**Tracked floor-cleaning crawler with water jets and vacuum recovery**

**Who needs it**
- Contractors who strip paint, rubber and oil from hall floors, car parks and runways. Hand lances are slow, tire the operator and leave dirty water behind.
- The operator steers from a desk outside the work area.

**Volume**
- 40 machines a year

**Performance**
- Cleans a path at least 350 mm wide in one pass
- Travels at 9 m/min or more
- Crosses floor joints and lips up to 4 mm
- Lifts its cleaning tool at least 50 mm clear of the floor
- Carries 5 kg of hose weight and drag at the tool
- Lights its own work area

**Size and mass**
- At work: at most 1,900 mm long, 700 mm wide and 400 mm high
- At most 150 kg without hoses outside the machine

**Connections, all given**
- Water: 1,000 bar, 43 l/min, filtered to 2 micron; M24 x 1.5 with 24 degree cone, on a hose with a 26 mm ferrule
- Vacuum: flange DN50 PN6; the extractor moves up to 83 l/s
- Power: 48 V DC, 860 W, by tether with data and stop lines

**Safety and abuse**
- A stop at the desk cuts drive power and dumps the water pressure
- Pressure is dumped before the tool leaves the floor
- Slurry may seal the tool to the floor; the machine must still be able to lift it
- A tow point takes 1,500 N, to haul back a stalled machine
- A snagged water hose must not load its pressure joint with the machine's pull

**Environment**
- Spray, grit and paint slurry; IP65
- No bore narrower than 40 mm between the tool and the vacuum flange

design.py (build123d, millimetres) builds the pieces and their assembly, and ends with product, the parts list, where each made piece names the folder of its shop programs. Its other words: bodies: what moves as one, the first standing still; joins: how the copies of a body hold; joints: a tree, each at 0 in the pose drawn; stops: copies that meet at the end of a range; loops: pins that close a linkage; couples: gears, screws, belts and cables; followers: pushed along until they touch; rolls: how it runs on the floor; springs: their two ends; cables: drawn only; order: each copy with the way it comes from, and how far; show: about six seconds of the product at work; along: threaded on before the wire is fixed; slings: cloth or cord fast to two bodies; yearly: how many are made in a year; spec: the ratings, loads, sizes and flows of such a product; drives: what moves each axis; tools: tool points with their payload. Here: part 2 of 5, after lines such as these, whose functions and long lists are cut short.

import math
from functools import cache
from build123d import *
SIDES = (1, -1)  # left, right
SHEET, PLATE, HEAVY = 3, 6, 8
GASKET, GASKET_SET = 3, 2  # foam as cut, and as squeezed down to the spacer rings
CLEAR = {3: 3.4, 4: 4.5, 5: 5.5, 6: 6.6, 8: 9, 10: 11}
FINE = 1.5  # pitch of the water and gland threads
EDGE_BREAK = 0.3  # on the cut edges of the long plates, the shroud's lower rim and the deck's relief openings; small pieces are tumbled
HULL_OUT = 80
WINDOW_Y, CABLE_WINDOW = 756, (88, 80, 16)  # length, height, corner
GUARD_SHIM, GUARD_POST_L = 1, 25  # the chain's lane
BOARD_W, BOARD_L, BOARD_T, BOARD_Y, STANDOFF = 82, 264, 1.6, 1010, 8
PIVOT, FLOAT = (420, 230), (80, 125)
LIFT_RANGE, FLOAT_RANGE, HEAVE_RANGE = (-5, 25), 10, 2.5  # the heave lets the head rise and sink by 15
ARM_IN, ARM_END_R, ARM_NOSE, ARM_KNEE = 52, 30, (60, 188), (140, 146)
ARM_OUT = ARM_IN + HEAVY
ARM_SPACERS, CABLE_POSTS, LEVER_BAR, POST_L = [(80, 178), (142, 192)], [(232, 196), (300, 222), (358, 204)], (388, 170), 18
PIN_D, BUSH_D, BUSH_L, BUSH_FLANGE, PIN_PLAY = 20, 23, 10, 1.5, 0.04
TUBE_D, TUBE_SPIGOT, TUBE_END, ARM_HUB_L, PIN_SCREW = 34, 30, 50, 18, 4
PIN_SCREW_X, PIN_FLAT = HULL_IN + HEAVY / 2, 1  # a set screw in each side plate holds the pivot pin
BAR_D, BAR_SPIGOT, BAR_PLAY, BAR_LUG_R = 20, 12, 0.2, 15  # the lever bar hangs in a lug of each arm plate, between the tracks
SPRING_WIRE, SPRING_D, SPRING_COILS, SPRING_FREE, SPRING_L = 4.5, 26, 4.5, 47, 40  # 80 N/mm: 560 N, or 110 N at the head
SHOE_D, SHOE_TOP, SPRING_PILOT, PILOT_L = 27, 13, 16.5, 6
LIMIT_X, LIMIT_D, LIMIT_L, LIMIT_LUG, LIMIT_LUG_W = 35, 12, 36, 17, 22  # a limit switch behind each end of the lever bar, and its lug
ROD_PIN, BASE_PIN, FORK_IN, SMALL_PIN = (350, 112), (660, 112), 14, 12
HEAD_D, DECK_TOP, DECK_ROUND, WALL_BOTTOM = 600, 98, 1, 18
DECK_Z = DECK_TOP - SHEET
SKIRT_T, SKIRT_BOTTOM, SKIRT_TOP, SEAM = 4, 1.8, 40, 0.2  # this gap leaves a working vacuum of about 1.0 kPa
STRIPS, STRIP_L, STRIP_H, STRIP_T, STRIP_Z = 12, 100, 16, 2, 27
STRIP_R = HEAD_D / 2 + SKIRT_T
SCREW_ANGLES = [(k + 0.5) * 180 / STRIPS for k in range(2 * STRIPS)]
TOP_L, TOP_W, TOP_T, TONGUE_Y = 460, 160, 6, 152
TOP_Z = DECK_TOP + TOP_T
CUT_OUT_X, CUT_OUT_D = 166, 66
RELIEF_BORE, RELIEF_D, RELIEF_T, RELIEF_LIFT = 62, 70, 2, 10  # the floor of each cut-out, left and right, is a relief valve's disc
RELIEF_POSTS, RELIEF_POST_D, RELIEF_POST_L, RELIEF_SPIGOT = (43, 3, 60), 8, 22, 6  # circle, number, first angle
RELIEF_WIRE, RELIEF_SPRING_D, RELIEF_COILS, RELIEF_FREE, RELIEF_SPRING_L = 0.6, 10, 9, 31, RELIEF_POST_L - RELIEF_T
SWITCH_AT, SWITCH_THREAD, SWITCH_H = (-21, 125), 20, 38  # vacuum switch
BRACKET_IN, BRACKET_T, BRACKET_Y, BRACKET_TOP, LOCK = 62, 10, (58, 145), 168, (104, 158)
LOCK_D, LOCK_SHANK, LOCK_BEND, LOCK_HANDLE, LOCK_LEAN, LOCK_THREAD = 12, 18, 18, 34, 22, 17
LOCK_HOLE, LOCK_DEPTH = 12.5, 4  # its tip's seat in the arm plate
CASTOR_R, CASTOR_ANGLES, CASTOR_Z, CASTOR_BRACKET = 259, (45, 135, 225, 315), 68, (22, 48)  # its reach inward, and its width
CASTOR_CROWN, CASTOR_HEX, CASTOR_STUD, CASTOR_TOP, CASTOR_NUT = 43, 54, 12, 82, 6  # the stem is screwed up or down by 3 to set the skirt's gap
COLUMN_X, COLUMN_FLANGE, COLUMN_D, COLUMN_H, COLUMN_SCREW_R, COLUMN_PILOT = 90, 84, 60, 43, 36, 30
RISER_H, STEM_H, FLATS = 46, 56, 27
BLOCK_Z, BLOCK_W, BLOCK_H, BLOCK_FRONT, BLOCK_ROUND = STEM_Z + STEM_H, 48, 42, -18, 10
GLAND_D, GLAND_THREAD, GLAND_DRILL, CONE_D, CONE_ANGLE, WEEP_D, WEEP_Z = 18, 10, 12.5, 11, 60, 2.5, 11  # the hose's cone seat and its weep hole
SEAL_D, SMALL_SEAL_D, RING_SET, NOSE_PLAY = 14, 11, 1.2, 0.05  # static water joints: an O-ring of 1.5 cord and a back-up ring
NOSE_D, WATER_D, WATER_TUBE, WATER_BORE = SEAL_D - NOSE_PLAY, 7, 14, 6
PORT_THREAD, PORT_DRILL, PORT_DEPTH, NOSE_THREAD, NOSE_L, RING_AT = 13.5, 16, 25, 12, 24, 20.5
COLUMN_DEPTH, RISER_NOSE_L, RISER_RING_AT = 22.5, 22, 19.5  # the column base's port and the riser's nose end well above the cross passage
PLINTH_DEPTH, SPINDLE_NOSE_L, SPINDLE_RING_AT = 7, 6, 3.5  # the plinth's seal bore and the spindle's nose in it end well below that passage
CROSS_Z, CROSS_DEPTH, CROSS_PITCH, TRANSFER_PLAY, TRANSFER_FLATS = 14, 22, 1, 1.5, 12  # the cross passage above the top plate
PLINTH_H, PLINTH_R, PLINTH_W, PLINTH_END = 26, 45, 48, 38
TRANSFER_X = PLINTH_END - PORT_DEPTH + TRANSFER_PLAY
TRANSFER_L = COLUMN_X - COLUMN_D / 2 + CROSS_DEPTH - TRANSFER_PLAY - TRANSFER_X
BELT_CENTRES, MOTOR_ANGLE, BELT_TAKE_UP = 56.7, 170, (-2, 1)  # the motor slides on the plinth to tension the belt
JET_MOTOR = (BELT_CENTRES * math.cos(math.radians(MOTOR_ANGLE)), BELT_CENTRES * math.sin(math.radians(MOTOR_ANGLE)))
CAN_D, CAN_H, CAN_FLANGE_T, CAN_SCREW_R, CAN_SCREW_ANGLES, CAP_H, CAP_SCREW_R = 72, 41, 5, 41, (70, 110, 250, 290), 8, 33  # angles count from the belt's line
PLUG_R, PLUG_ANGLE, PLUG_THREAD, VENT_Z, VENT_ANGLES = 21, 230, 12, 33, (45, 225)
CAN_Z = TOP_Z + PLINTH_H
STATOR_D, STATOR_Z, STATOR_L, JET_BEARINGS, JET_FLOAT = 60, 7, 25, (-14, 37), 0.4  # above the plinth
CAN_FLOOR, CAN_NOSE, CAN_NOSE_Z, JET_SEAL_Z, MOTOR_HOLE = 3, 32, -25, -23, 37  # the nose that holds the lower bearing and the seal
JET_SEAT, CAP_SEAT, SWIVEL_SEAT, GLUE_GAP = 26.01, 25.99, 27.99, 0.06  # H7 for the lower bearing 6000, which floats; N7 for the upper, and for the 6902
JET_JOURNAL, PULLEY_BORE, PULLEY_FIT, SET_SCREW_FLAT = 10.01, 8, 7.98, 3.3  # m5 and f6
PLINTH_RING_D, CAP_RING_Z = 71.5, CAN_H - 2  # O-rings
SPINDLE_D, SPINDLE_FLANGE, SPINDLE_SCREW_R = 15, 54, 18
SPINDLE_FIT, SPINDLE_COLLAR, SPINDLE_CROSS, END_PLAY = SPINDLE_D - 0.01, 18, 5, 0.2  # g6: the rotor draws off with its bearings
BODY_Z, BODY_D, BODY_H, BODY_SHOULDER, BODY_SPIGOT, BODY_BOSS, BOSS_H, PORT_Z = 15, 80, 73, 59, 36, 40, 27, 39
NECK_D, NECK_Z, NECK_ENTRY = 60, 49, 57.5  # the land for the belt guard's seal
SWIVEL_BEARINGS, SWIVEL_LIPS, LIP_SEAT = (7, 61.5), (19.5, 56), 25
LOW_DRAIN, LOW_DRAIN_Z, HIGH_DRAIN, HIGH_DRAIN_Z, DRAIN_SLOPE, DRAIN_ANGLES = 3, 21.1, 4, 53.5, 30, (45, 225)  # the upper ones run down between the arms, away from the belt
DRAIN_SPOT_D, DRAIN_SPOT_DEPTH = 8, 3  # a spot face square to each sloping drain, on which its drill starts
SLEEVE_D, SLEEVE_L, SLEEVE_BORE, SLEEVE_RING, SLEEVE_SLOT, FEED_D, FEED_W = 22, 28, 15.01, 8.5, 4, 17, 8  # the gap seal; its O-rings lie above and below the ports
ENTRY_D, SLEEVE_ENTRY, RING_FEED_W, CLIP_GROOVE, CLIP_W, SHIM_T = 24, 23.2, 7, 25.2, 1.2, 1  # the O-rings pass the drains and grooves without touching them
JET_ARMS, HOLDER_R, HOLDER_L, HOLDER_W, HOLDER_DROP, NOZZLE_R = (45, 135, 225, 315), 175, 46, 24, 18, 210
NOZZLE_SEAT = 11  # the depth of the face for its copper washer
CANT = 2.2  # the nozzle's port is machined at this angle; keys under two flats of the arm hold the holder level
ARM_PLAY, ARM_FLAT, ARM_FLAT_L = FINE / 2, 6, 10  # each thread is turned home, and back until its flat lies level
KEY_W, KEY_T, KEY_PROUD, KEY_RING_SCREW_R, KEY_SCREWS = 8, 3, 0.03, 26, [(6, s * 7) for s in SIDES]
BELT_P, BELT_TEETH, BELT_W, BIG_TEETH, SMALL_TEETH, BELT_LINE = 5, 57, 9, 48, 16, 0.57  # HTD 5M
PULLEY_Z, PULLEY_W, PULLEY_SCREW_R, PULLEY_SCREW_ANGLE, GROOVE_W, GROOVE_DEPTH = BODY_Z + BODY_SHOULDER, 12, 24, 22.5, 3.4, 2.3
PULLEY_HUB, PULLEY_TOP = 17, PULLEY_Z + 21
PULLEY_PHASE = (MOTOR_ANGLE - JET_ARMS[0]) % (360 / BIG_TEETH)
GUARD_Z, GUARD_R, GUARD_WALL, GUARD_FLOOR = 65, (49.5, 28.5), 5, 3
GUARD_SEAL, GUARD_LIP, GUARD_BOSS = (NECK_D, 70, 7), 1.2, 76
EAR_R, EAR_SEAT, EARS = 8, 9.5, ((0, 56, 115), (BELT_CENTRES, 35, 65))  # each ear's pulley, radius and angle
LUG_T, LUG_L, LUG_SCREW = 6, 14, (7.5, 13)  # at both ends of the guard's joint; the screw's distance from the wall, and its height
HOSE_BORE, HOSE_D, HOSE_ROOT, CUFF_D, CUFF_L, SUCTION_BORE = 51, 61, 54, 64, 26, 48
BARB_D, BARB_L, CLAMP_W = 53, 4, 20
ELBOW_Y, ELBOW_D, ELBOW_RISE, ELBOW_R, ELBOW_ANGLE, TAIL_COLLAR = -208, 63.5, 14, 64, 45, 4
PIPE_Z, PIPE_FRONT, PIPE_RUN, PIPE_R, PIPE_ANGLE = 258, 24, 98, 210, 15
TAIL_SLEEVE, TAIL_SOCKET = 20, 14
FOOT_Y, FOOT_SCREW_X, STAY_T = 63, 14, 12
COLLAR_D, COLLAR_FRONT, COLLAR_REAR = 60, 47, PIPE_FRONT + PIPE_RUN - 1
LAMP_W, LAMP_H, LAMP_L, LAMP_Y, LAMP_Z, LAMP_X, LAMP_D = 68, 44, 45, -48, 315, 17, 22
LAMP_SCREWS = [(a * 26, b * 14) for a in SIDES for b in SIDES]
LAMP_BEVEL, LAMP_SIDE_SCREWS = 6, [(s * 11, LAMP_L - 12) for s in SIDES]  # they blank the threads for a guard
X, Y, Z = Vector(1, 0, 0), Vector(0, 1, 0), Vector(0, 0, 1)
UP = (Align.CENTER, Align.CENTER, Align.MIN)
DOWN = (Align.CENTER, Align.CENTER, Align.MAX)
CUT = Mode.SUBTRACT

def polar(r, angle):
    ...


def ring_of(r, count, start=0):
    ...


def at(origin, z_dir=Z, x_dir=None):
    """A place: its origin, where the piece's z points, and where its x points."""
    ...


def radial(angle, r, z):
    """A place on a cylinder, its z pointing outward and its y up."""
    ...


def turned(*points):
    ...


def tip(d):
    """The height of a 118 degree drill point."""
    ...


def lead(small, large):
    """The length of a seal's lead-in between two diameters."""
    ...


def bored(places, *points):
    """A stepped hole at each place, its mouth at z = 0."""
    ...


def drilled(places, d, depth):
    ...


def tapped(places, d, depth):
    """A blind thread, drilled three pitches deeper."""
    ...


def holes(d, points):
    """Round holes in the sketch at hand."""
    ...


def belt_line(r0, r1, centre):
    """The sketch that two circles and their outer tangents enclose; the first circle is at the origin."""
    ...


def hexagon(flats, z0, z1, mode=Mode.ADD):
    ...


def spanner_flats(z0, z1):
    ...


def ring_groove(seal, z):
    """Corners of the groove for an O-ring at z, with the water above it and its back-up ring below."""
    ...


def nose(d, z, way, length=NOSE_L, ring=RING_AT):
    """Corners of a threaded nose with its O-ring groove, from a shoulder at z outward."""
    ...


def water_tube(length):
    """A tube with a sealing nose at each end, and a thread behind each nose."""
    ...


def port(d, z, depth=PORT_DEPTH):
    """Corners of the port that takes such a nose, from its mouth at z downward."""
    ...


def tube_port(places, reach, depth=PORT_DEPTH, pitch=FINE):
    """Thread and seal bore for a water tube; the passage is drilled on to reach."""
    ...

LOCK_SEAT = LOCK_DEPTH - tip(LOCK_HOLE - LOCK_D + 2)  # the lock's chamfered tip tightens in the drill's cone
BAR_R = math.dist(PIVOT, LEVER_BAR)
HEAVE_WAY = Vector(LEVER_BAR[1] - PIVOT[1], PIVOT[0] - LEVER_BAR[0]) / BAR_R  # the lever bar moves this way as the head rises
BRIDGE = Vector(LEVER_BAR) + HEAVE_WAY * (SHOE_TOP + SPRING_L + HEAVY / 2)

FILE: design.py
def make_arm_plate():
    """The foot's two flats meet the top plate at the ends of the float."""
    height, lean, half = FLOAT[1] - TOP_Z, math.radians(FLOAT_RANGE), FLOAT[0] - ARM_NOSE[0]
    flat = lambda dy: (FLOAT[0] + dy, FLOAT[1] - height / math.cos(lean) + abs(dy) * math.tan(lean))
    with BuildPart() as plate:
        with BuildSketch() as outline:
            Polygon(flat(-half), flat(-11), flat(11), flat(half), ARM_KNEE, Vector(PIVOT) + polar(ARM_END_R, -79), Vector(PIVOT) + polar(ARM_END_R, 101), ARM_NOSE, align=None)
            fillet(outline.vertices().sort_by_distance(ARM_NOSE)[0], 8)
            fillet(outline.vertices().sort_by_distance(ARM_KNEE)[0], 30)
            with Locations(PIVOT):
                add(belt_line(ARM_END_R, BAR_LUG_R, (LEVER_BAR[0] - PIVOT[0], LEVER_BAR[1] - PIVOT[1])))
            holes(TUBE_SPIGOT + 0.2, [PIVOT])
            holes(BUSH_D, [FLOAT])
            holes(CLEAR[6], ARM_SPACERS + CABLE_POSTS)
            holes(BAR_SPIGOT, [LEVER_BAR])
        extrude(amount=HEAVY)
        drilled([Pos(*LOCK, HEAVY)], LOCK_HOLE, LOCK_SEAT)
    return plate.part


def make_lever_plate():
    """The arm's bar runs in its slot; the slot's lower end lifts the arm."""
    corners = [(Vector(PIVOT), 26), (BRIDGE, 10), (Vector(ROD_PIN), 16), (Vector(LEVER_BAR), 24)]
    run = BAR_R * math.sin(math.radians(HEAVE_RANGE)) - BAR_PLAY
    with BuildPart() as plate:
        with BuildSketch():
            for (start, r0), (end, r1) in zip(corners, corners[1:] + corners[:1]):
                with Locations(start):
                    add(belt_line(r0, r1, (end.X - start.X, end.Y - start.Y)))
            Polygon(*[corner for corner, r in corners], align=None)
            holes(TUBE_D + 0.3, [PIVOT])
            holes(SMALL_PIN, [ROD_PIN])
            with Locations(LEVER_BAR):
                SlotCenterToCenter(2 * run, BAR_D + 2 * BAR_PLAY, rotation=math.degrees(math.atan2(HEAVE_WAY.Y, HEAVE_WAY.X)), mode=CUT)
        extrude(amount=PLATE)
    return plate.part


def make_spring_bridge():
    """Welded between the lever plates; its tongue centres the spring."""
    with BuildPart() as bridge:
        with BuildSketch():
            Rectangle(2 * FORK_IN, HEAVY, align=(Align.CENTER, Align.MIN))
            Rectangle(14, PILOT_L, align=(Align.CENTER, Align.MAX))
        extrude(amount=HEAVY)
    return bridge.part


def make_switch_lug():
    """It stands out from a lever plate, with the limit switch's axis at the origin."""
    with BuildPart() as lug:
        with BuildSketch():
            Circle(LIMIT_LUG_W / 2)
            Rectangle(LIMIT_X - FORK_IN - PLATE, LIMIT_LUG_W, align=(Align.MAX, Align.CENTER))
            holes(LIMIT_D, [(0, 0)])
        extrude(amount=PLATE)
    return lug.part


def make_spring_shoe():
    """The lever bar passes through it along x."""
    with BuildPart() as shoe:
        turned((0, -SHOE_TOP), (SHOE_D, -SHOE_TOP, 1), (SHOE_D, SHOE_TOP, 0.3), (SPRING_PILOT, SHOE_TOP), (SPRING_PILOT, SHOE_TOP + PILOT_L, 1), (0, SHOE_TOP + PILOT_L))
        with Locations(at((0, 0, 0), X)):
            Cylinder(BAR_D / 2 + 0.05, 2 * SHOE_D, mode=CUT)
    return shoe.part


def make_heave_spring():
    return make_ring(SPRING_D - 2 * SPRING_WIRE, SPRING_D, SPRING_L)


def make_pivot_tube():
    with BuildPart() as tube:
        turned((BUSH_D, -TUBE_END, 0.5), (TUBE_D, -TUBE_END, 0.5), (TUBE_D, TUBE_END, 0.5), (BUSH_D, TUBE_END, 0.5))
    return tube.part


def make_arm_hub():
    """Welded into an arm plate from outside, it turns on the pivot pin beside the lever's tube."""
    with BuildPart() as hub:
        turned((BUSH_D, 0, 0.5), (TUBE_SPIGOT, 0, 0.5), (TUBE_SPIGOT, HEAVY), (TUBE_D, HEAVY), (TUBE_D, ARM_HUB_L, 0.5), (BUSH_D, ARM_HUB_L, 0.5))
    return hub.part


def make_arm_spacer():
    with BuildPart() as spacer:
        turned((0, -ARM_IN), (14, -ARM_IN, 0.5), (14, ARM_IN, 0.5), (0, ARM_IN))
        tapped([at((0, 0, s * ARM_IN), Z * s) for s in SIDES], 6, 15)
    return spacer.part


def make_cable_post():
    """The cables on the arm are tied to its waist."""
    with BuildPart() as post:
        turned((6, 0), (14, 0, 0.5), (14, 6), (10, 6), (10, 14), (14, 14), (14, POST_L, 0.5), (6, POST_L))
    return post.part


def make_lever_bar():
    """Its spigots carry the lift into the arm plates; the screws only hold them on."""
    spigot, end = BAR_SPIGOT - PIN_PLAY, ARM_OUT - 0.3
    half = [(BAR_D, ARM_IN, 0.5), (spigot, ARM_IN), (spigot, end, 0.5), (0, end)]
    with BuildPart() as bar:
        turned(*[(p[0], -p[1], *p[2:]) for p in half[::-1]], *half)
        tapped([at((0, 0, s * end), Z * s) for s in SIDES], 6, 20)
    return bar.part


def headed_pin(d, grip):
    """Head above z = 0; a DIN 471 groove lies just past the grip."""
    groove, width = {20: (19, 1.3), 12: (11.5, 1.1)}[d]
    shank, end = d - PIN_PLAY, -grip - width
    turned((0, end - 2.5), (shank, end - 2.5, 0.8), (shank, end), (groove, end), (groove, -grip), (shank, -grip), (shank, 0), (d + 6, 0), (d + 6, 3, 0.8), (0, 3))


HEAD_GRIP, FORK_GRIP = (span + 0.8 for span in (BRACKET_IN + BRACKET_T - ARM_OUT + BUSH_L, 2 * (FORK_IN + PLATE)))


def make_pivot_pin():
    """It ends flush with the side plates, clear of the tracks; a set screw stands on each flat."""
    shank = PIN_D - PIN_PLAY
    with BuildPart() as pin:
        turned((0, -HULL_OUT), (shank, -HULL_OUT, 0.8), (shank, HULL_OUT, 0.8), (0, HULL_OUT))
        with Locations(*[(PIN_D / 2 - PIN_FLAT, 0, s * PIN_SCREW_X) for s in SIDES]):
            Box(2 * PIN_FLAT, PIN_D, PIN_SCREW + 1, align=(Align.MIN, Align.CENTER, Align.CENTER), mode=CUT)
    return pin.part


def make_head_pin():
    with BuildPart() as pin:
        headed_pin(PIN_D, HEAD_GRIP)
    return pin.part


def make_actuator_pin():
    with BuildPart() as pin:
        headed_pin(SMALL_PIN, FORK_GRIP)
    return pin.part


# ---------------------------------------------------------------- shroud
SPINDLE_SCREWS = ring_of(SPINDLE_SCREW_R, 4, 45)
FOOT_SCREWS = [(s * FOOT_SCREW_X, FOOT_Y) for s in SIDES]
COLUMN_SCREWS = [(COLUMN_X + x, y) for x, y in ring_of(COLUMN_SCREW_R, 4, 45)]
CUT_OUTS = [(s * CUT_OUT_X, 0) for s in SIDES]
RELIEF_SPOTS = [(s * (CUT_OUT_X + x), s * y) for s in SIDES for x, y in ring_of(*RELIEF_POSTS)]
GUARD_EARS = [Vector(x, 0) + polar(r, angle) for x, r, angle in EARS]  # of the front half; x runs from the spindle to the motor
GUARD_SCREWS = [tuple(Vector(ear.X, s * ear.Y).rotate(Axis.Z, MOTOR_ANGLE))[:2] for s in SIDES for ear in GUARD_EARS]


def make_deck():
    with BuildPart() as deck:
        with BuildSketch():
            Circle(HEAD_D / 2)
            holes(ELBOW_D - 4, [(0, ELBOW_Y)])
            holes(SEAL_D + 1, [(0, 0)])
            holes(MOTOR_HOLE, [JET_MOTOR])
            holes(RELIEF_BORE, CUT_OUTS)
            holes(RELIEF_SPIGOT + 0.2, RELIEF_SPOTS)
            holes(SWITCH_THREAD + 2, [SWITCH_AT])
            holes(CLEAR[6], SPINDLE_SCREWS + FOOT_SCREWS + COLUMN_SCREWS)
            holes(CLEAR[5], GUARD_SCREWS)
        extrude(amount=SHEET)
        fillet(deck.faces().sort_by(Axis.Z)[-1].outer_wire().edges(), DECK_ROUND)
        for spot in CUT_OUTS:
            chamfer(deck.faces().sort_by(Axis.Z)[-1].inner_wires().sort_by_distance((*spot, SHEET))[0].edges(), EDGE_BREAK)  # the lower edge is the valve's seat, and stays square
    return deck.part


def make_top_plate():
    with BuildPart() as plate:
        with BuildSketch() as outline:
            SlotOverall(TOP_L, TOP_W)
            Rectangle(2 * HULL_OUT, TONGUE_Y, align=(Align.CENTER, Align.MIN))  # under the brackets
            fillet(outline.vertices().filter_by(lambda v: abs(abs(v.X) - HULL_OUT) < 0.1), 8)
            holes(CUT_OUT_D, CUT_OUTS)
            holes(COLUMN_PILOT, [(COLUMN_X, 0)])
            holes(SEAL_D + 1, [(0, 0)])
            holes(MOTOR_HOLE, [JET_MOTOR])
            holes(SWITCH_THREAD, [SWITCH_AT])
            holes(CLEAR[6], SPINDLE_SCREWS + FOOT_SCREWS)
            holes(6, COLUMN_SCREWS)
            holes(5, GUARD_SCREWS)
        extrude(amount=TOP_T)
    return plate.part


def make_relief_valve():
    """Three springs hold this disc up against the deck. It opens at 1.4 kPa, and at about 2.3 kPa two of them pass all the extractor's 83 l/s, so that a skirt sealed with slurry pulls with about 650 N."""
    with BuildPart() as disc:
        with BuildSketch():
            Circle(RELIEF_D / 2)
            with PolarLocations(*RELIEF_POSTS):
                with Locations((-6, 0)):
                    SlotCenterToCenter(12, RELIEF_SPRING_D + 4)
            holes(RELIEF_POST_D + 0.4, ring_of(*RELIEF_POSTS))
        extrude(amount=RELIEF_T)
    return disc.part


def make_relief_post():
    """Its spigot is plug-welded in the deck, under the top plate."""
    with BuildPart() as post:
        turned((0, 0), (RELIEF_POST_D, 0, 0.3), (RELIEF_POST_D, RELIEF_POST_L), (RELIEF_SPIGOT, RELIEF_POST_L), (RELIEF_SPIGOT, RELIEF_POST_L + SHEET - 0.5, 0.5), (0, RELIEF_POST_L + SHEET - 0.5))
        tapped([at((0, 0, 0), -Z)], 4, 10)
    return post.part


def make_relief_spring():
    return make_ring(RELIEF_SPRING_D - 2 * RELIEF_WIRE, RELIEF_SPRING_D, RELIEF_SPRING_L)


def hoop(r, thickness, height, hole_z):
    """A rolled band with its seam at the rear and a hole for each skirt screw."""
    Cylinder(r + thickness, height, align=UP)
    Cylinder(r, height, align=UP, mode=CUT)
    Box(SEAM, 2 * r, height, align=(Align.CENTER, Align.MIN, Align.MIN), mode=CUT)
    with Locations(*[radial(a, r - 1, hole_z) for a in SCREW_ANGLES]):
        Cylinder(CLEAR[6] / 2, thickness + 2, align=UP, mode=CUT)


def make_shroud_wall():
    with BuildPart() as wall:
        hoop(HEAD_D / 2 - SHEET, SHEET, DECK_Z - WALL_BOTTOM, STRIP_Z - WALL_BOTTOM)
        chamfer(wall.faces().sort_by(Axis.Z)[0].edges().filter_by(GeomType.CIRCLE), EDGE_BREAK)
    return wall.part


def make_skirt():
    with BuildPart() as skirt:
        hoop(HEAD_D / 2, SKIRT_T, SKIRT_TOP - SKIRT_BOTTOM, STRIP_Z - SKIRT_BOTTOM)
    return skirt.part


def make_skirt_strip():
    """Curved about z, its middle on +x."""
    reach = math.degrees((STRIP_L - STRIP_H) / 2 / STRIP_R)
    with BuildPart() as strip:
        with BuildSketch(Plane.XZ.rotated((0, 0, -reach))):
            with Locations((STRIP_R, 0)):
                Rectangle(STRIP_T + 1, STRIP_H, align=(Align.MIN, Align.CENTER))
        revolve(axis=Axis.Z, revolution_arc=2 * reach)
        with Locations(*[radial(s * reach, STRIP_R - 1, 0) for s in SIDES]):
            Cylinder(STRIP_H / 2 - 0.01, STRIP_T + 2, align=UP)
        Cylinder(STRIP_R + STRIP_T, 2 * STRIP_H, mode=Mode.INTERSECT)
        Cylinder(STRIP_R, 2 * STRIP_H, rotation=(0, 0, 180), mode=CUT)
        with Locations(*[radial(s * SCREW_ANGLES[0], STRIP_R - 1, 0) for s in SIDES]):
            Cylinder(CLEAR[6] / 2, STRIP_T + 2, align=UP, mode=CUT)
    return strip.part


def make_castor_bracket():
    with BuildPart() as bracket:
        with BuildSketch():
            with Locations((-CASTOR_BRACKET[0], 0)):
                Rectangle(HEAD_D / 2, CASTOR_BRACKET[1], align=(Align.MIN, Align.CENTER))
            with Locations((-CASTOR_R, 0)):
                Circle(HEAD_D / 2 - SHEET, mode=Mode.INTERSECT)
            holes(CASTOR_STUD, [(0, 0)])
        extrude(amount=HEAVY)
    return bracket.part


def make_castor_web():
    """It props the bracket's inner end against the deck."""
    with BuildPart() as web:
        with BuildSketch():
            Rectangle(CASTOR_BRACKET[1], DECK_Z - CASTOR_Z - HEAVY, align=(Align.CENTER, Align.MIN))
        extrude(amount=PLATE)
    return web.part


def make_head_bracket():
    with BuildPart() as bracket:
        with BuildSketch() as outline:
            Polygon((BRACKET_Y[0], TOP_Z), (BRACKET_Y[1], TOP_Z), (BRACKET_Y[1], BRACKET_TOP - 3), (LOCK[0] - 14, BRACKET_TOP + 3), (BRACKET_Y[0], BRACKET_TOP - 25), align=None)
            fillet(outline.vertices().filter_by(lambda v: v.Y > TOP_Z + 1), 8)
            holes(PIN_D, [FLOAT])
            holes(LOCK_D, [LOCK])
        extrude(amount=BRACKET_T)
    return bracket.part


def make_float_lock():
    """An M12 screw with a bent handle; its tip, at z = 0, enters the arm plate and holds the head level for transport."""
    with BuildPart() as lock:
        with BuildLine(Plane.XZ):
            FilletPolyline((0, 0), (0, LOCK_SHANK + LOCK_BEND), (LOCK_BEND + LOCK_HANDLE, LOCK_SHANK + LOCK_BEND), radius=LOCK_BEND)
        with BuildSketch():
            Circle(LOCK_D / 2)
        sweep()
        chamfer(lock.faces().filter_by(GeomType.PLANE).edges(), 1)
    return lock.part


GUARD_H = DECK_Z - GUARD_Z
LUG_SCREWS = (-GUARD_R[0] - LUG_SCREW[0], BELT_CENTRES + GUARD_R[1] + LUG_SCREW[0])


def guard_outline(inset=0):
    return belt_line(*[r - inset for r in GUARD_R], (BELT_CENTRES, 0))


def make_belt_guard():
    """The front half of the belt's case; x runs from the spindle to the motor. The halves close round a lip seal, with sealant on their joint, and come off above the jet arms."""
    rim = GUARD_H - GASKET_SET
    with BuildPart() as guard:
        with BuildSketch():
            with Locations(*GUARD_EARS):
                Circle(EAR_R)
            for (x, r, angle), ear in zip(EARS, GUARD_EARS):
                with Locations(Location(ear, angle)):
                    Rectangle(EAR_R, 2 * EAR_R, align=(Align.MAX, Align.CENTER))
            add(guard_outline(), mode=CUT)
        extrude(amount=GUARD_H)
        with BuildSketch():
            add(guard_outline())
            with Locations((sum(LUG_SCREWS) / 2, 0)):
                Rectangle(LUG_SCREWS[1] - LUG_SCREWS[0] + LUG_L, 2 * LUG_T)
        extrude(amount=rim - 2)
        extrude(guard_outline(), rim)
        extrude(Plane.XY.offset(GUARD_FLOOR) * guard_outline(GUARD_WALL), GUARD_H, mode=CUT)
        Cylinder(GUARD_BOSS / 2, GUARD_LIP + GUARD_SEAL[2], align=UP)
        bored([Pos(0, 0, 0)], (0, 0), (NECK_D + 4, 0), (NECK_D + 4, GUARD_LIP), (GUARD_SEAL[1], GUARD_LIP), (GUARD_SEAL[1], GUARD_H), (0, GUARD_H))
        with Locations(*[at(ear, -Z) for ear in GUARD_EARS]):
            CounterBoreHole(CLEAR[5] / 2, 5.5, EAR_SEAT)
        with Locations(*[at((x, 0, LUG_SCREW[1]), Y) for x in LUG_SCREWS]):
            Hole(CLEAR[4] / 2, LUG_T)
        split(bisect_by=Plane.ZX)
    return guard.part


def make_rear_belt_guard():
    with BuildPart() as guard:
        add(mirror(make_belt_guard(), Plane.ZX, mode=Mode.PRIVATE))
    return guard.part


def make_guard_gasket():
    with BuildPart() as gasket:
        with BuildSketch():
            add(guard_outline(0.2))
            add(guard_outline(GUARD_WALL), mode=CUT)
        extrude(amount=GASKET)
    return gasket.part


# ---------------------------------------------------------------- water
def make_column_base():
    with BuildPart() as base:
        turned((0, -4.5), (COLUMN_PILOT - 0.2, -4.5, 0.8), (COLUMN_PILOT - 0.2, 0), (COLUMN_FLANGE, 0), (COLUMN_FLANGE, PLATE, 1), (COLUMN_D, PLATE), (COLUMN_D, COLUMN_H, 1.5),
               *port(24, COLUMN_H, COLUMN_DEPTH), (WATER_D, COLUMN_H - COLUMN_DEPTH), (WATER_D, CROSS_Z - 4), (0, CROSS_Z - 4 - tip(WATER_D)))
        with Locations(*ring_of(COLUMN_SCREW_R, 4, 45)):
            Hole(CLEAR[6] / 2)
        tube_port([at((-COLUMN_D / 2, 0, CROSS_Z), -X)], COLUMN_D / 2 - 1, CROSS_DEPTH, CROSS_PITCH)
    return base.part


def make_riser():
    with BuildPart() as riser:
        turned(*nose(24, 0, -1, RISER_NOSE_L, RISER_RING_AT)[::-1], (36, 0, 0.5), (36, 28, 1), (30, 28), (30, RISER_H, 3),
               *port(18, RISER_H), (WATER_D, RISER_H - PORT_DEPTH), (WATER_D, -RISER_NOSE_L))
        spanner_flats(31, RISER_H)
    return riser.part


def make_stem():
    with BuildPart() as stem:
        turned(*nose(18, 0, -1)[::-1], (22, 0), (22, STEM_H - 18), (32, STEM_H - 18, 2), (32, STEM_H), *nose(18, STEM_H, 1), (WATER_D, STEM_H + NOSE_L), (WATER_D, -NOSE_L))
        spanner_flats(STEM_H - 18, STEM_H)
    return stem.part


def cone_depth(d):
    """How far below the inlet block's top the hose's seat has that diameter."""
    return GLAND_DRILL + (CONE_D - d) / 2 / math.tan(math.radians(CONE_ANGLE / 2))


def make_inlet_block():
    """The stem enters from below, and the pressure hose seals on a cone from above; the tail is a grip for tightening it."""
    corners = [(36, -16), (56, -16), (56, 24), (17, BLOCK_H)]
    with BuildPart() as block:
        with BuildSketch(Plane.YZ) as side:
            Polygon((BLOCK_FRONT, 0), (22, 0), *corners, (BLOCK_FRONT, BLOCK_H), align=None)
            fillet(side.vertices().sort_by_distance((22, 0))[0], 10)
            fillet([side.vertices().sort_by_distance(p)[0] for p in corners], 3)
        extrude(amount=BLOCK_W / 2, both=True)
        fillet(block.edges().filter_by(Axis.Z).group_by(Axis.Y)[0], BLOCK_ROUND)
        bored([at((0, 0, 0), -Z)], (0, 0), *port(18, 0), (WATER_D, -PORT_DEPTH), (WATER_D, -BLOCK_H), (0, -BLOCK_H))
        bored([Pos(0, 0, BLOCK_H)], (0, 0), (GLAND_D, 0), (GLAND_D, -GLAND_THREAD), (GLAND_D - FINE, -GLAND_THREAD), (GLAND_D - FINE, -GLAND_DRILL), (CONE_D, -GLAND_DRILL),
              (WATER_D, -cone_depth(WATER_D)), (0, -cone_depth(WATER_D)))
        drilled([at((BLOCK_W / 2, 0, BLOCK_H - WEEP_Z), X)], WEEP_D, (BLOCK_W - GLAND_D) / 2 + 2)
    return block.part


TRANSFER_THREADS, FLATS_Z = (PORT_DEPTH + 1, CROSS_DEPTH + 1), (PLINTH_END + COLUMN_X - COLUMN_D / 2) / 2 - TRANSFER_X


def make_transfer_tube():
    """Its threads carry the water's thrust; their pitches differ, so that turning it sets the column's distance from the plinth."""
    with BuildPart() as tube:
        water_tube(TRANSFER_L)
        with Locations(*[(s * (TRANSFER_FLATS / 2 + 1), 0, FLATS_Z) for s in SIDES]):
            Box(2, WATER_TUBE, 8, mode=CUT)
    return tube.part


MOTOR_SCREWS = [(JET_MOTOR[0] + x, JET_MOTOR[1] + y) for x, y in (polar(CAN_SCREW_R, MOTOR_ANGLE + a) for a in CAN_SCREW_ANGLES)]


def make_plinth():
    """Carries the motor and the spindle, and leads the water to the spindle."""
    with BuildPart() as plinth:
        with BuildSketch() as plan:
            with Locations((JET_MOTOR[0], 0)):
                RectangleRounded(PLINTH_END - JET_MOTOR[0], PLINTH_W, 6, align=(Align.MIN, Align.CENTER))
            with Locations(JET_MOTOR):
                Circle(PLINTH_R)
            fillet([v for v in plan.vertices() if abs(abs(v.Y) - PLINTH_W / 2) < 0.01 and v.X < 0], 12)
        extrude(amount=PLINTH_H)
        with Locations(JET_MOTOR):
            Hole(MOTOR_HOLE / 2)
        tapped([Pos(*p, PLINTH_H) for p in MOTOR_SCREWS], 4, 9)
        with BuildSketch(Plane.XY.offset(PLINTH_H)):
            with Locations(JET_MOTOR):
                Circle(PLINTH_RING_D / 2 + 1)
                Circle(PLINTH_RING_D / 2 - 1, mode=CUT)
        extrude(amount=-RING_SET, mode=CUT)
        bored([at((0, 0, 0), -Z)], (0, 0), (SEAL_D + 1, 0), (SEAL_D, -0.5), (SEAL_D, -PLINTH_DEPTH), (WATER_D, -PLINTH_DEPTH), (WATER_D, -CROSS_Z - 4), (0, -CROSS_Z - 4 - tip(WATER_D)))
        tapped([at((*p, 0), -Z) for p in SPINDLE_SCREWS], 6, 13)
        tube_port([at((PLINTH_END, 0, CROSS_Z), X)], PLINTH_END - 1)
    return plinth.part


SPINDLE_TOP, SPINDLE_RING = SHEET + TOP_T + SPINDLE_NOSE_L, SHEET + TOP_T + SPINDLE_RING_AT
SPINDLE_END, SPINDLE_PORT, SPINDLE_SHOULDER = (BODY_Z + z - DECK_Z for z in (SWIVEL_BEARINGS[0], PORT_Z, SWIVEL_BEARINGS[1] + 7 + END_PLAY))


def make_spindle():
    """z = 0 is the deck's underside. One cross hole leaves 96 mm2 of section, on which the water pulls with 84 MPa. The land under the gap sleeve and the lip seals is hardened and ground."""
    with BuildPart() as spindle:
        turned((0, SPINDLE_END), (SPINDLE_FIT, SPINDLE_END, 0.8), (SPINDLE_FIT, SPINDLE_SHOULDER), (SPINDLE_COLLAR, SPINDLE_SHOULDER, 0.5), (SPINDLE_COLLAR, -PLATE, 1),
               (SPINDLE_FLANGE, -PLATE, 0.5), (SPINDLE_FLANGE, 0), (NOSE_D, 0), *ring_groove(SEAL_D, SPINDLE_RING), (NOSE_D, SPINDLE_TOP, 0.5),
               (WATER_D, SPINDLE_TOP), (WATER_D, SPINDLE_PORT - 3), (0, SPINDLE_PORT - 3 - tip(WATER_D)))
        with Locations(radial(JET_ARMS[0], 0, SPINDLE_PORT)):
            Cylinder(SPINDLE_CROSS / 2, 2 * SPINDLE_D, mode=CUT)
        with Locations(*[at((*p, -PLATE), -Z) for p in SPINDLE_SCREWS]):
            CounterSinkHole(CLEAR[6] / 2, 6.72, counter_sink_angle=90)
        tapped([at((0, 0, SPINDLE_END), -Z)], 6, 13)
    return spindle.part

def make_gap_sleeve():
    """Hardened, and honed to its own spindle. It floats on two O-rings: the pressure round it closes the gap from 0.010 to 0.0065, and 1.8 l/min leak through and cool it.
    The water parts its halves with 20 kN: 155 MPa beside the two slots, and 420 at their edges, a third of its yield."""
    half = [(SLEEVE_D - NOSE_PLAY, SLEEVE_L / 2, 0.5), (SLEEVE_BORE, SLEEVE_L / 2, 0.4), (SLEEVE_BORE, FEED_W / 2), (FEED_D, FEED_W / 2)]
    half = [(d, -z) for d, z in ring_groove(SLEEVE_D, -SLEEVE_RING)[::-1]] + half
    with BuildPart() as sleeve:
        turned(*half, *[(p[0], -p[1], *p[2:]) for p in half[::-1]])
        with BuildSketch(Plane.YZ):
            SlotOverall(FEED_W, SLEEVE_SLOT, rotation=90)
        extrude(amount=SLEEVE_D, both=True, mode=CUT)
    return sleeve.part


SLEEVE_LOW, SLEEVE_HIGH = PORT_Z - SLEEVE_L / 2, PORT_Z + SLEEVE_L / 2
FEED_GROOVE = [(d, PORT_Z + s * (RING_FEED_W / 2 + lead(min(d, SLEEVE_ENTRY), SLEEVE_ENTRY))) for s in SIDES for d in (SLEEVE_D, SLEEVE_ENTRY, ENTRY_D)[::s]]
PULLEY_SCREWS, KEY_RING_SCREWS = ring_of(PULLEY_SCREW_R, 4, PULLEY_SCREW_ANGLE), ring_of(KEY_RING_SCREW_R, 4, 45)
HIGH_DRAIN_L = (BODY_D - SLEEVE_D) / 2 / math.cos(math.radians(DRAIN_SLOPE))
HIGH_DRAINS = [radial(a, SLEEVE_D / 2, HIGH_DRAIN_Z) * Rot(DRAIN_SLOPE, 0, 0) * Pos(0, 0, HIGH_DRAIN_L) for a in DRAIN_ANGLES]  # their mouths


def make_rotor_body():
    """A ring groove round the gap sleeve feeds the four arms; its flanks and the bore's mouth slope, so that the O-rings meet no edge.
    Beyond each end of the sleeve lie a drained room, a lip seal, a bearing, and a cap or seal against the grit."""
    clip = SLEEVE_LOW - SHIM_T
    outside = [(BODY_BOSS, 0, 1), (BODY_BOSS, BOSS_H), (BODY_D, BOSS_H, 1), (BODY_D, NECK_Z, 1), (NECK_D, NECK_Z), (NECK_D, BODY_SHOULDER - lead(NECK_ENTRY, NECK_D)), (NECK_ENTRY, BODY_SHOULDER),
               (BODY_SPIGOT - 0.03, BODY_SHOULDER), (BODY_SPIGOT - 0.03, BODY_H, 0.5)]
    upper = [(SWIVEL_SEAT, BODY_H, 0.5), (SWIVEL_SEAT, SWIVEL_BEARINGS[1]), (LIP_SEAT, SWIVEL_BEARINGS[1], 0.3), (LIP_SEAT, SWIVEL_LIPS[1]), (SLEEVE_D - 2, SWIVEL_LIPS[1]), (SLEEVE_D - 2, SLEEVE_HIGH + END_PLAY)]
    middle = [(SLEEVE_D, SLEEVE_HIGH + END_PLAY), *FEED_GROOVE, (SLEEVE_D, SLEEVE_LOW + lead(SLEEVE_D, SLEEVE_ENTRY)), (SLEEVE_ENTRY, SLEEVE_LOW), (ENTRY_D, SLEEVE_LOW)]
    lower = [(ENTRY_D, clip), (CLIP_GROOVE, clip), (CLIP_GROOVE, clip - CLIP_W), (ENTRY_D, clip - CLIP_W), (ENTRY_D, SWIVEL_LIPS[0]), (LIP_SEAT, SWIVEL_LIPS[0]), (LIP_SEAT, SWIVEL_BEARINGS[0] + 7, 0.3),
             (SWIVEL_SEAT, SWIVEL_BEARINGS[0] + 7), (SWIVEL_SEAT, 0, 0.5)]
    with BuildPart() as body:
        turned(*outside, *upper, *middle, *lower)
        tube_port([radial(a, BODY_D / 2, PORT_Z) for a in range(0, 360, 90)], (BODY_D - SLEEVE_D) / 2)
        with Locations(radial(0, 0, LOW_DRAIN_Z)):
            Cylinder(LOW_DRAIN / 2, BODY_BOSS + 2, mode=CUT)
        with Locations(*HIGH_DRAINS):
            Cylinder(DRAIN_SPOT_D / 2, 2 * DRAIN_SPOT_DEPTH, mode=CUT)
        drilled(HIGH_DRAINS, HIGH_DRAIN, HIGH_DRAIN_L + 2.5)
        tapped([Pos(*p, BODY_SHOULDER) for p in PULLEY_SCREWS], 4, 10)
        tapped([at((*p, BOSS_H), -Z) for p in KEY_RING_SCREWS], 4, 9)
    return body.part


def make_key_ring():
    """Its rim presses on the inner flats of all four arms; z = 0 is the rotor body's underside."""
    top, bore, outside = PORT_Z - BOSS_H - ARM_FLAT + KEY_PROUD, BODY_D + 0.4, BODY_D + 2 * KEY_W
    with BuildPart() as ring:
        turned((BODY_BOSS + 0.2, -KEY_T), (outside, -KEY_T, 1), (outside, top, 0.5), (bore, top, 0.3), (bore, 0), (BODY_BOSS + 0.2, 0, 0.5))
        with Locations(*KEY_RING_SCREWS):
            Hole(CLEAR[4] / 2)
    return ring.part


JET_ARM_SEAT = BODY_D / 2 - PORT_DEPTH + ARM_PLAY
JET_ARM_L = HOLDER_R + PORT_DEPTH - ARM_PLAY - JET_ARM_SEAT
JET_ARM_THREADS = (PORT_DEPTH + 1, PORT_DEPTH + 1)
ARM_FLATS = [r - JET_ARM_SEAT for r in (BODY_D / 2 + KEY_W / 2, HOLDER_R - KEY_W / 2)]
NOZZLE_PORT = Pos(NOZZLE_R - HOLDER_R, 0, 0) * Rot(-CANT, 0, 0) * at((0, 0, -HOLDER_DROP), -Z)  # its mouth, in the holder


def make_jet_arm():
    """Its two flats are milled in one setting, and face down."""
    with BuildPart() as arm:
        water_tube(JET_ARM_L)
        with Locations(*[(0, -ARM_FLAT, z) for z in ARM_FLATS]):
            Box(WATER_TUBE, 2, ARM_FLAT_L, align=(Align.CENTER, Align.MAX, Align.CENTER), mode=CUT)
    return arm.part


def make_nozzle_holder():
    """The arm enters along x; the nozzle points down, and leans by the cant."""
    with BuildPart() as holder:
        with BuildSketch(Plane.XY.offset(-HOLDER_DROP)) as plan:
            Rectangle(HOLDER_L, HOLDER_W, align=(Align.MIN, Align.CENTER))
            fillet(plan.vertices().group_by(Axis.X)[-1], 8)
        extrude(amount=HOLDER_DROP + HOLDER_W / 2)
        tube_port([at((0, 0, 0), -X)], NOZZLE_R - HOLDER_R + 2)
        bored([NOZZLE_PORT], (0, 1), (10, 1), (10, -9), (9, -9), (9, -NOZZLE_SEAT), (4, -NOZZLE_SEAT), (4, -HOLDER_DROP), (0, -HOLDER_DROP))
        tapped([at((*p, -HOLDER_DROP), -Z) for p in KEY_SCREWS], 4, 8.5)
    return holder.part


KEY_L, KEY_H = 2 * KEY_SCREWS[0][0], HOLDER_DROP - ARM_FLAT + KEY_PROUD


def make_holder_key():
    """Screwed under a holder, at z = 0; its upright presses on the arm's outer flat."""
    with BuildPart() as key:
        with BuildSketch(Plane.XZ):
            Polygon((-KEY_W, -KEY_T), (KEY_L, -KEY_T), (KEY_L, 0), (0, 0), (0, KEY_H), (-KEY_W, KEY_H), align=None)
        extrude(amount=HOLDER_W / 2, both=True)
        with Locations(*KEY_SCREWS):
            Hole(CLEAR[4] / 2)
    return key.part


def pulley_radius(teeth):
    return teeth * BELT_P / math.tau - BELT_LINE


def pulley_face(teeth, phase=0):
    with BuildSketch() as face:
        Circle(pulley_radius(teeth))
        with PolarLocations(pulley_radius(teeth), teeth, phase):
            SlotOverall(2 * GROOVE_DEPTH, GROOVE_W, mode=CUT)
    return face.sketch


def make_rotor_pulley():
    with BuildPart() as pulley:
        extrude(pulley_face(BIG_TEETH, PULLEY_PHASE), PULLEY_W)
        Hole(BODY_SPIGOT / 2)
        with Locations(*PULLEY_SCREWS):
            Hole(CLEAR[4] / 2)
    return pulley.part


# ---------------------------------------------------------------- rotor motor: z = 0 is the plinth's top, and x points away from the spindle
def can_slots():
    """The sketch of the flange's slots; the screws stand still while the motor slides."""
    with BuildSketch() as openings:
        with Locations(*[Vector(polar(CAN_SCREW_R, a)) - (sum(BELT_TAKE_UP) / 2, 0) for a in CAN_SCREW_ANGLES]):
            SlotCenterToCenter(BELT_TAKE_UP[1] - BELT_TAKE_UP[0], CLEAR[4])
    return openings.sketch


def make_motor_housing():
    shoulder = JET_BEARINGS[0] - JET_FLOAT
    with BuildPart() as can:
        turned((12, CAN_NOSE_Z), (CAN_NOSE, CAN_NOSE_Z, 0.8), (CAN_NOSE, 0), (2 * PLINTH_R, 0), (2 * PLINTH_R, CAN_FLANGE_T, 0.5), (CAN_D, CAN_FLANGE_T), (CAN_D, CAN_H, 0.5),
               (STATOR_D + GLUE_GAP, CAN_H, 0.5), (STATOR_D + GLUE_GAP, STATOR_Z), (STATOR_D - 3, STATOR_Z), (STATOR_D - 3, CAN_FLOOR), (JET_SEAT, CAN_FLOOR, 0.5), (JET_SEAT, shoulder),
               (22, shoulder, 0.3), (22, JET_SEAL_Z), (12, JET_SEAL_Z))
        extrude(can_slots(), CAN_FLANGE_T, mode=CUT)
        tapped([Pos(*p, CAN_H) for p in ring_of(CAP_SCREW_R, 4)], 3, 9)
        with Locations(*[radial(a, STATOR_D / 2 - 1, VENT_Z) for a in VENT_ANGLES]):
            Cylinder(2.5, 10, align=UP, mode=CUT)
    return can.part


def make_motor_cap():
    seat, top, floor = JET_BEARINGS[1], CAN_H + CAP_H, STATOR_D - 2 * RING_SET
    groove = [(STATOR_D, CAP_RING_Z - 1), (floor, CAP_RING_Z - 1), (floor, CAP_RING_Z + 1), (STATOR_D, CAP_RING_Z + 1)]
    with BuildPart() as cap:
        turned((0, seat + 9), (22, seat + 9), (22, seat + 8), (CAP_SEAT, seat + 8), (CAP_SEAT, seat, 0.5), (STATOR_D, seat, 0.3), *groove,
               (STATOR_D, CAN_H), (CAN_D + 2, CAN_H), (CAN_D + 2, top, 1), (0, top))
        with Locations(*ring_of(CAP_SCREW_R, 4)):
            Hole(CLEAR[3] / 2)
        with Locations(polar(PLUG_R, PLUG_ANGLE)):
            Hole(PLUG_THREAD / 2)
    return cap.part


JET_SHAFT_END, JET_JOURNAL_END, SET_SCREW_Z = PULLEY_Z - 1 - CAN_Z, PULLEY_TOP - CAN_Z, PULLEY_TOP - 4


def make_motor_shaft():
    low, high, seat = JET_BEARINGS[0] + 8, JET_BEARINGS[1], 14 - GLUE_GAP
    with BuildPart() as shaft:
        turned((0, JET_SHAFT_END), (PULLEY_FIT, JET_SHAFT_END, 0.8), (PULLEY_FIT, JET_JOURNAL_END), (JET_JOURNAL, JET_JOURNAL_END, 0.4), (JET_JOURNAL, low), (15, low, 0.3), (15, STATOR_Z), (seat, STATOR_Z),
               (seat, high, 0.5), (JET_JOURNAL, high), (JET_JOURNAL, high + 8, 0.5), (0, high + 8))
        with Locations((SET_SCREW_FLAT, 0, SET_SCREW_Z - CAN_Z)):
            Box(2, 10, 5, align=(Align.MIN, Align.CENTER, Align.CENTER), mode=CUT)
    return shaft.part


# ---------------------------------------------------------------- suction line and lamp
ELBOW_WAY = Vector(0, *polar(1, 90 - ELBOW_ANGLE))
ELBOW_END = Vector(0, ELBOW_Y + ELBOW_R, DECK_TOP + ELBOW_RISE) + Vector(0, *polar(ELBOW_R, 180 - ELBOW_ANGLE))
PIPE_WAY = Vector(0, *polar(1, PIPE_ANGLE))
PIPE_KNEE = Vector(0, PIPE_FRONT + PIPE_RUN, PIPE_Z + PIPE_R) + Vector(0, *polar(PIPE_R, PIPE_ANGLE - 90))
PIPE_UNDER, PIPE_OVER = PIPE_Z - COLLAR_D / 2, PIPE_Z + COLLAR_D / 2
FRONT_TAIL, REAR_TAIL = Vector(0, PIPE_FRONT + TAIL_SOCKET - TAIL_SLEEVE, PIPE_Z), PIPE_KNEE + PIPE_WAY * TAIL_SLEEVE  # their shoulders
LAMP_BACK = LAMP_Y + LAMP_L


def barbed_tail(z, way=1):
    """Corners of a hose's spigot from its shoulder at z outward; the clamp lies behind the barb."""
    steps = [(HOSE_BORE, 0), (HOSE_BORE, CUFF_L - BARB_L), (BARB_D, CUFF_L - BARB_L), (BARB_D, CUFF_L - BARB_L + 1), (HOSE_BORE - 1, CUFF_L), (SUCTION_BORE, CUFF_L)]
    return [(d, z + way * rise) for d, rise in steps]


def make_hose_tail():
    with BuildPart() as tail:
        turned((SUCTION_BORE, 0, 2), (ELBOW_D, 0), (ELBOW_D, TAIL_COLLAR, 0.5), *barbed_tail(TAIL_COLLAR))
    return tail.part


def make_bend_tail():
    """Its sleeve is welded over an end of the suction bend."""
    floor = TAIL_SOCKET - TAIL_SLEEVE
    with BuildPart() as tail:
        turned((SUCTION_BORE, floor), (HOSE_BORE + 0.3, floor), (HOSE_BORE + 0.3, -TAIL_SLEEVE), (ELBOW_D, -TAIL_SLEEVE, 2), (ELBOW_D, 0, 0.5), *barbed_tail(0))
    return tail.part


def make_suction_bend():
    """It starts along y and turns upward."""
    with BuildPart() as pipe:
        with BuildLine(Plane.YZ):
            run = Line((0, 0), (PIPE_RUN, 0))
            knee = JernArc((PIPE_RUN, 0), (1, 0), PIPE_R, PIPE_ANGLE)
            Line(knee @ 1, knee @ 1 + (knee % 1) * TAIL_SOCKET)
        with BuildSketch(Plane.XZ):
            Circle(HOSE_BORE / 2)
            Circle(SUCTION_BORE / 2, mode=CUT)
        sweep()
    return pipe.part


def make_bend_collar():
    """It spreads the stay's load over the thin tube."""
    length = COLLAR_REAR - COLLAR_FRONT
    with BuildPart() as collar:
        turned((HOSE_BORE + 0.3, 0), (COLLAR_D, 0, 1), (COLLAR_D, length, 1), (HOSE_BORE + 0.3, length))
    return collar.part


def make_bend_stay():
    foot, front, rear = TOP_Z + HEAVY, COLLAR_FRONT + 2, COLLAR_REAR - 3
    with BuildPart() as stay:
        with BuildSketch() as outline:
            Polygon((FOOT_Y - 12, foot), (FOOT_Y + 12, foot), (61, 160), (61, 192), (rear, PIPE_UNDER - 6), (rear, PIPE_UNDER), (front, PIPE_UNDER), (front, PIPE_UNDER - 8),
                    (36, 204), (36, 150), (FOOT_Y - 12, 125), align=None)
            fillet(outline.vertices().filter_by(lambda v: 120 < v.Y < 210), 12)
        extrude(amount=STAY_T)
    return stay.part


def make_stay_foot():
    with BuildPart() as foot:
        with BuildSketch():
            RectangleRounded(48, 30, 5)
            holes(6, [(s * FOOT_SCREW_X, 0) for s in SIDES])
        extrude(amount=HEAVY)
    return foot.part


def make_lamp_arm():
    front, cuff, rear = LAMP_BACK + SHEET, COLLAR_FRONT + 2, COLLAR_REAR - 2
    with BuildPart() as arm:
        with BuildSketch() as outline:
            Polygon((front, LAMP_Z - 19), (cuff, PIPE_OVER + 7), (cuff, PIPE_OVER), (rear, PIPE_OVER), (rear, PIPE_OVER + 18), (52, LAMP_Z + 4), (45, LAMP_Z + 17), (front, LAMP_Z + 19), align=None)
            fillet(outline.vertices().filter_by(lambda v: v.X > front + 1 and v.Y > PIPE_OVER + 16), 8)
        extrude(amount=STAY_T)
    return arm.part


def make_lamp_plate():
    with BuildPart() as plate:
        with BuildSketch():
            RectangleRounded(LAMP_W, LAMP_H, 7)
            holes(CLEAR[4], LAMP_SCREWS)
            holes(8, [(-LAMP_X, 0)])
        extrude(amount=SHEET)
    return plate.part


def make_lamp_housing():
    """z = 0 is its back; the lamps look along z."""
    with BuildPart() as housing:
        with BuildSketch():
            RectangleRounded(LAMP_W, LAMP_H, 7)
        extrude(amount=LAMP_L)
        chamfer(housing.edges().group_by(Axis.Z)[-1], 2)
        with Locations(Pos(0, LAMP_H / 2, LAMP_L) * Rot(45, 0, 0)):
            Box(LAMP_W, LAMP_BEVEL * math.sqrt(2), LAMP_BEVEL * math.sqrt(2), mode=CUT)
        tapped([at((s * LAMP_W / 2, *p), X * s) for s in SIDES for p in LAMP_SIDE_SCREWS], 4, 6.5)
        with Locations(*[(s * LAMP_X, 0, LAMP_L) for s in SIDES]):
            CounterBoreHole(6, (LAMP_D + GLUE_GAP) / 2, 20)
        with BuildSketch():
            SlotCenterToCenter(2 * LAMP_X, 14)  # room for the leads
        extrude(amount=10, mode=CUT)
        tapped([at((*p, 0), -Z) for p in LAMP_SCREWS], 4, 11)
    return housing.part


# ---------------------------------------------------------------- bought: standard parts
CAP_HEADS = {3: (5.5, 2.5), 4: (7, 3), 5: (8.5, 4), 6: (10, 5), 8: (13, 6)}  # head, key
HEX_HEADS = {8: (13, 5.3), 10: (16, 6.4)}  # flats, height
BUTTON_HEADS = {4: (7.6, 2.2, 2.5), 5: (9.5, 2.75, 3), 6: (10.5, 3.3, 4)}  # head, height, key


@cache
def make_cap_screw(d, length):
    head, key = CAP_HEADS[d]
    with BuildPart() as screw:
        turned((0, -length), (d, -length, 0.4), (d, 0), (head, 0), (head, d, d / 10), (0, d))
        hexagon(key, 0.45 * d, d, CUT)
    return screw.part


@cache
def make_button_screw(d, length):
    head, height, key = BUTTON_HEADS[d]
    with BuildPart() as screw:
        with BuildSketch(Plane.XZ):
            with BuildLine():
                Polyline((0.42 * key + 0.5, height), (0, height), (0, -length), (d / 2, -length), (d / 2, 0), (head / 2, 0), (head / 2, 0.15 * height))
                RadiusArc((head / 2, 0.15 * height), (0.42 * key + 0.5, height), -0.55 * head)
            make_face()
        revolve(axis=Axis.Z)
        hexagon(key, 0.35 * height, height, CUT)
    return screw.part


def make_countersunk_screw(d, length):
    with BuildPart() as screw:
        turned((0, -length), (d, -length, 0.5), (d, -0.62 * d), (2.24 * d, 0), (0, 0))
        hexagon(4, -2.6, 0, CUT)
    return screw.part


def make_hex_bolt(d, length):
    flats, height = HEX_HEADS[d]
    with BuildPart() as bolt:
        hexagon(flats, 0, height)
        Cylinder(d / 2, length, align=DOWN)
    return bolt.part


def make_weld_stud(d, length):
    with BuildPart() as stud:
        turned((0, 0), (d + 1.5, 0), (d + 1.5, 0.8), (d, 0.8), (d, length, 0.4), (0, length))
    return stud.part


def make_set_screw(d, length):
    with BuildPart() as screw:
        turned((0, -length), (d, -length, d / 10), (d, 0), (0, 0))
        hexagon(d / 2, -d / 2, 0, CUT)
    return screw.part


def make_nut(d, flats, height):
    with BuildPart() as nut:
        hexagon(flats, 0, height)
        Hole(d / 2)
    return nut.part


def make_ring(bore, outside, height):
    """A washer, a spacer or a plain bush."""
    with BuildPart() as ring:
        Cylinder(outside / 2, height, align=UP)
        Hole(bore / 2)
    return ring.part


def make_inner_ring(bore, outside, width):
    return make_ring(bore, bore + 0.32 * (outside - bore), width)


def make_outer_ring(bore, outside, width):
    return make_ring(bore + 0.32 * (outside - bore) + 0.2, outside, width)


def make_lip_seal(shaft, outside, width):
    with BuildPart() as seal:
        turned((outside, 0), (outside, width), (shaft + 1, width), (shaft, 1.5), (shaft, 0.5), (shaft + 2, 0.5), (shaft + 3, width - 1.2), (outside - 2.4, width - 1.2), (outside - 2.4, 0))
    return seal.part


def make_end_cap(outside, width):
    """A rubber-covered steel cup that closes a bore; its floor is at z = 0."""
    with BuildPart() as cap:
        turned((0, 0), (outside, 0), (outside, width, 0.5), (outside - 3, width), (outside - 3, 1.5), (0, 1.5))
    return cap.part


def make_vent():
    with BuildPart() as vent:
        turned((0, -5), (5, -5, 0.4), (5, 0), (7.5, 0), (7.5, 8, 1), (0, 8))
        hexagon(8, 0, 4)
    return vent.part


def make_circlip(bore, outside, thickness, slit=None):
    """A circlip, or with a fine slit a back-up ring."""
    with BuildPart() as clip:
        Cylinder(outside / 2, thickness, align=UP)
        Hole(bore / 2)
        Box(outside, slit or bore / 6, thickness, align=(Align.MIN, Align.CENTER, Align.MIN), mode=CUT)
    return clip.part


def make_o_ring(bore, cord):
    with BuildPart() as ring:
        Torus((bore + cord) / 2, cord / 2)
    return ring.part


def make_bush(bore, outside, length, flange_d, flange_t):
    """Its flange stands on z = 0."""
    with BuildPart() as bush:
        turned((bore, -length), (outside, -length, 0.4), (outside, 0), (flange_d, 0), (flange_d, flange_t), (bore, flange_t))
    return bush.part


def make_key(key, outline=SlotOverall):
    with BuildPart() as bar:
        with BuildSketch():
            outline(key[2], key[0])
        extrude(amount=key[1])
    return bar.part


def make_shoulder_screw():
    with BuildPart() as screw:
        turned((0, -16), (10, -16, 0.8), (10, 0), (11.97, 0), (11.97, 20), (18, 20), (18, 29, 0.8), (0, 29))
        hexagon(6, 24, 29, CUT)
    return screw.part


def make_window_edging():
    """A U-section strip round the cable window's edge."""
    window = lambda grow, **more: RectangleRounded(CABLE_WINDOW[0] + 2 * grow, CABLE_WINDOW[1] + 2 * grow, CABLE_WINDOW[2] + grow, **more)
    with BuildPart() as edging:
        for z, thickness, grow in ((-1.5, 1.5, 4), (0, HEAVY, 0), (HEAVY, 1.5, 4)):
            with BuildSketch(Plane.XY.offset(z)):
                window(grow)
                window(-1.5, mode=CUT)
            extrude(amount=thickness)
    return edging.part


def make_standoff():
    with BuildPart() as post:
        hexagon(5.5, 0, STANDOFF)
        Cylinder(1.5, 5, align=DOWN)
        with Locations((0, 0, STANDOFF)):
            Hole(1.5, 6)
    return post.part


def make_guard_post():
    return make_nut(5, 10, GUARD_POST_L)


def make_gland(thread, cable, flats, length):
    with BuildPart() as gland:
        turned((0, -length), (thread, -length), (thread, 1), (flats - 1, 1), (flats - 1, thread + 4, flats / 6), (0, thread + 4))
        hexagon(flats, 0, 4)
        Hole(cable / 2)
    return gland.part
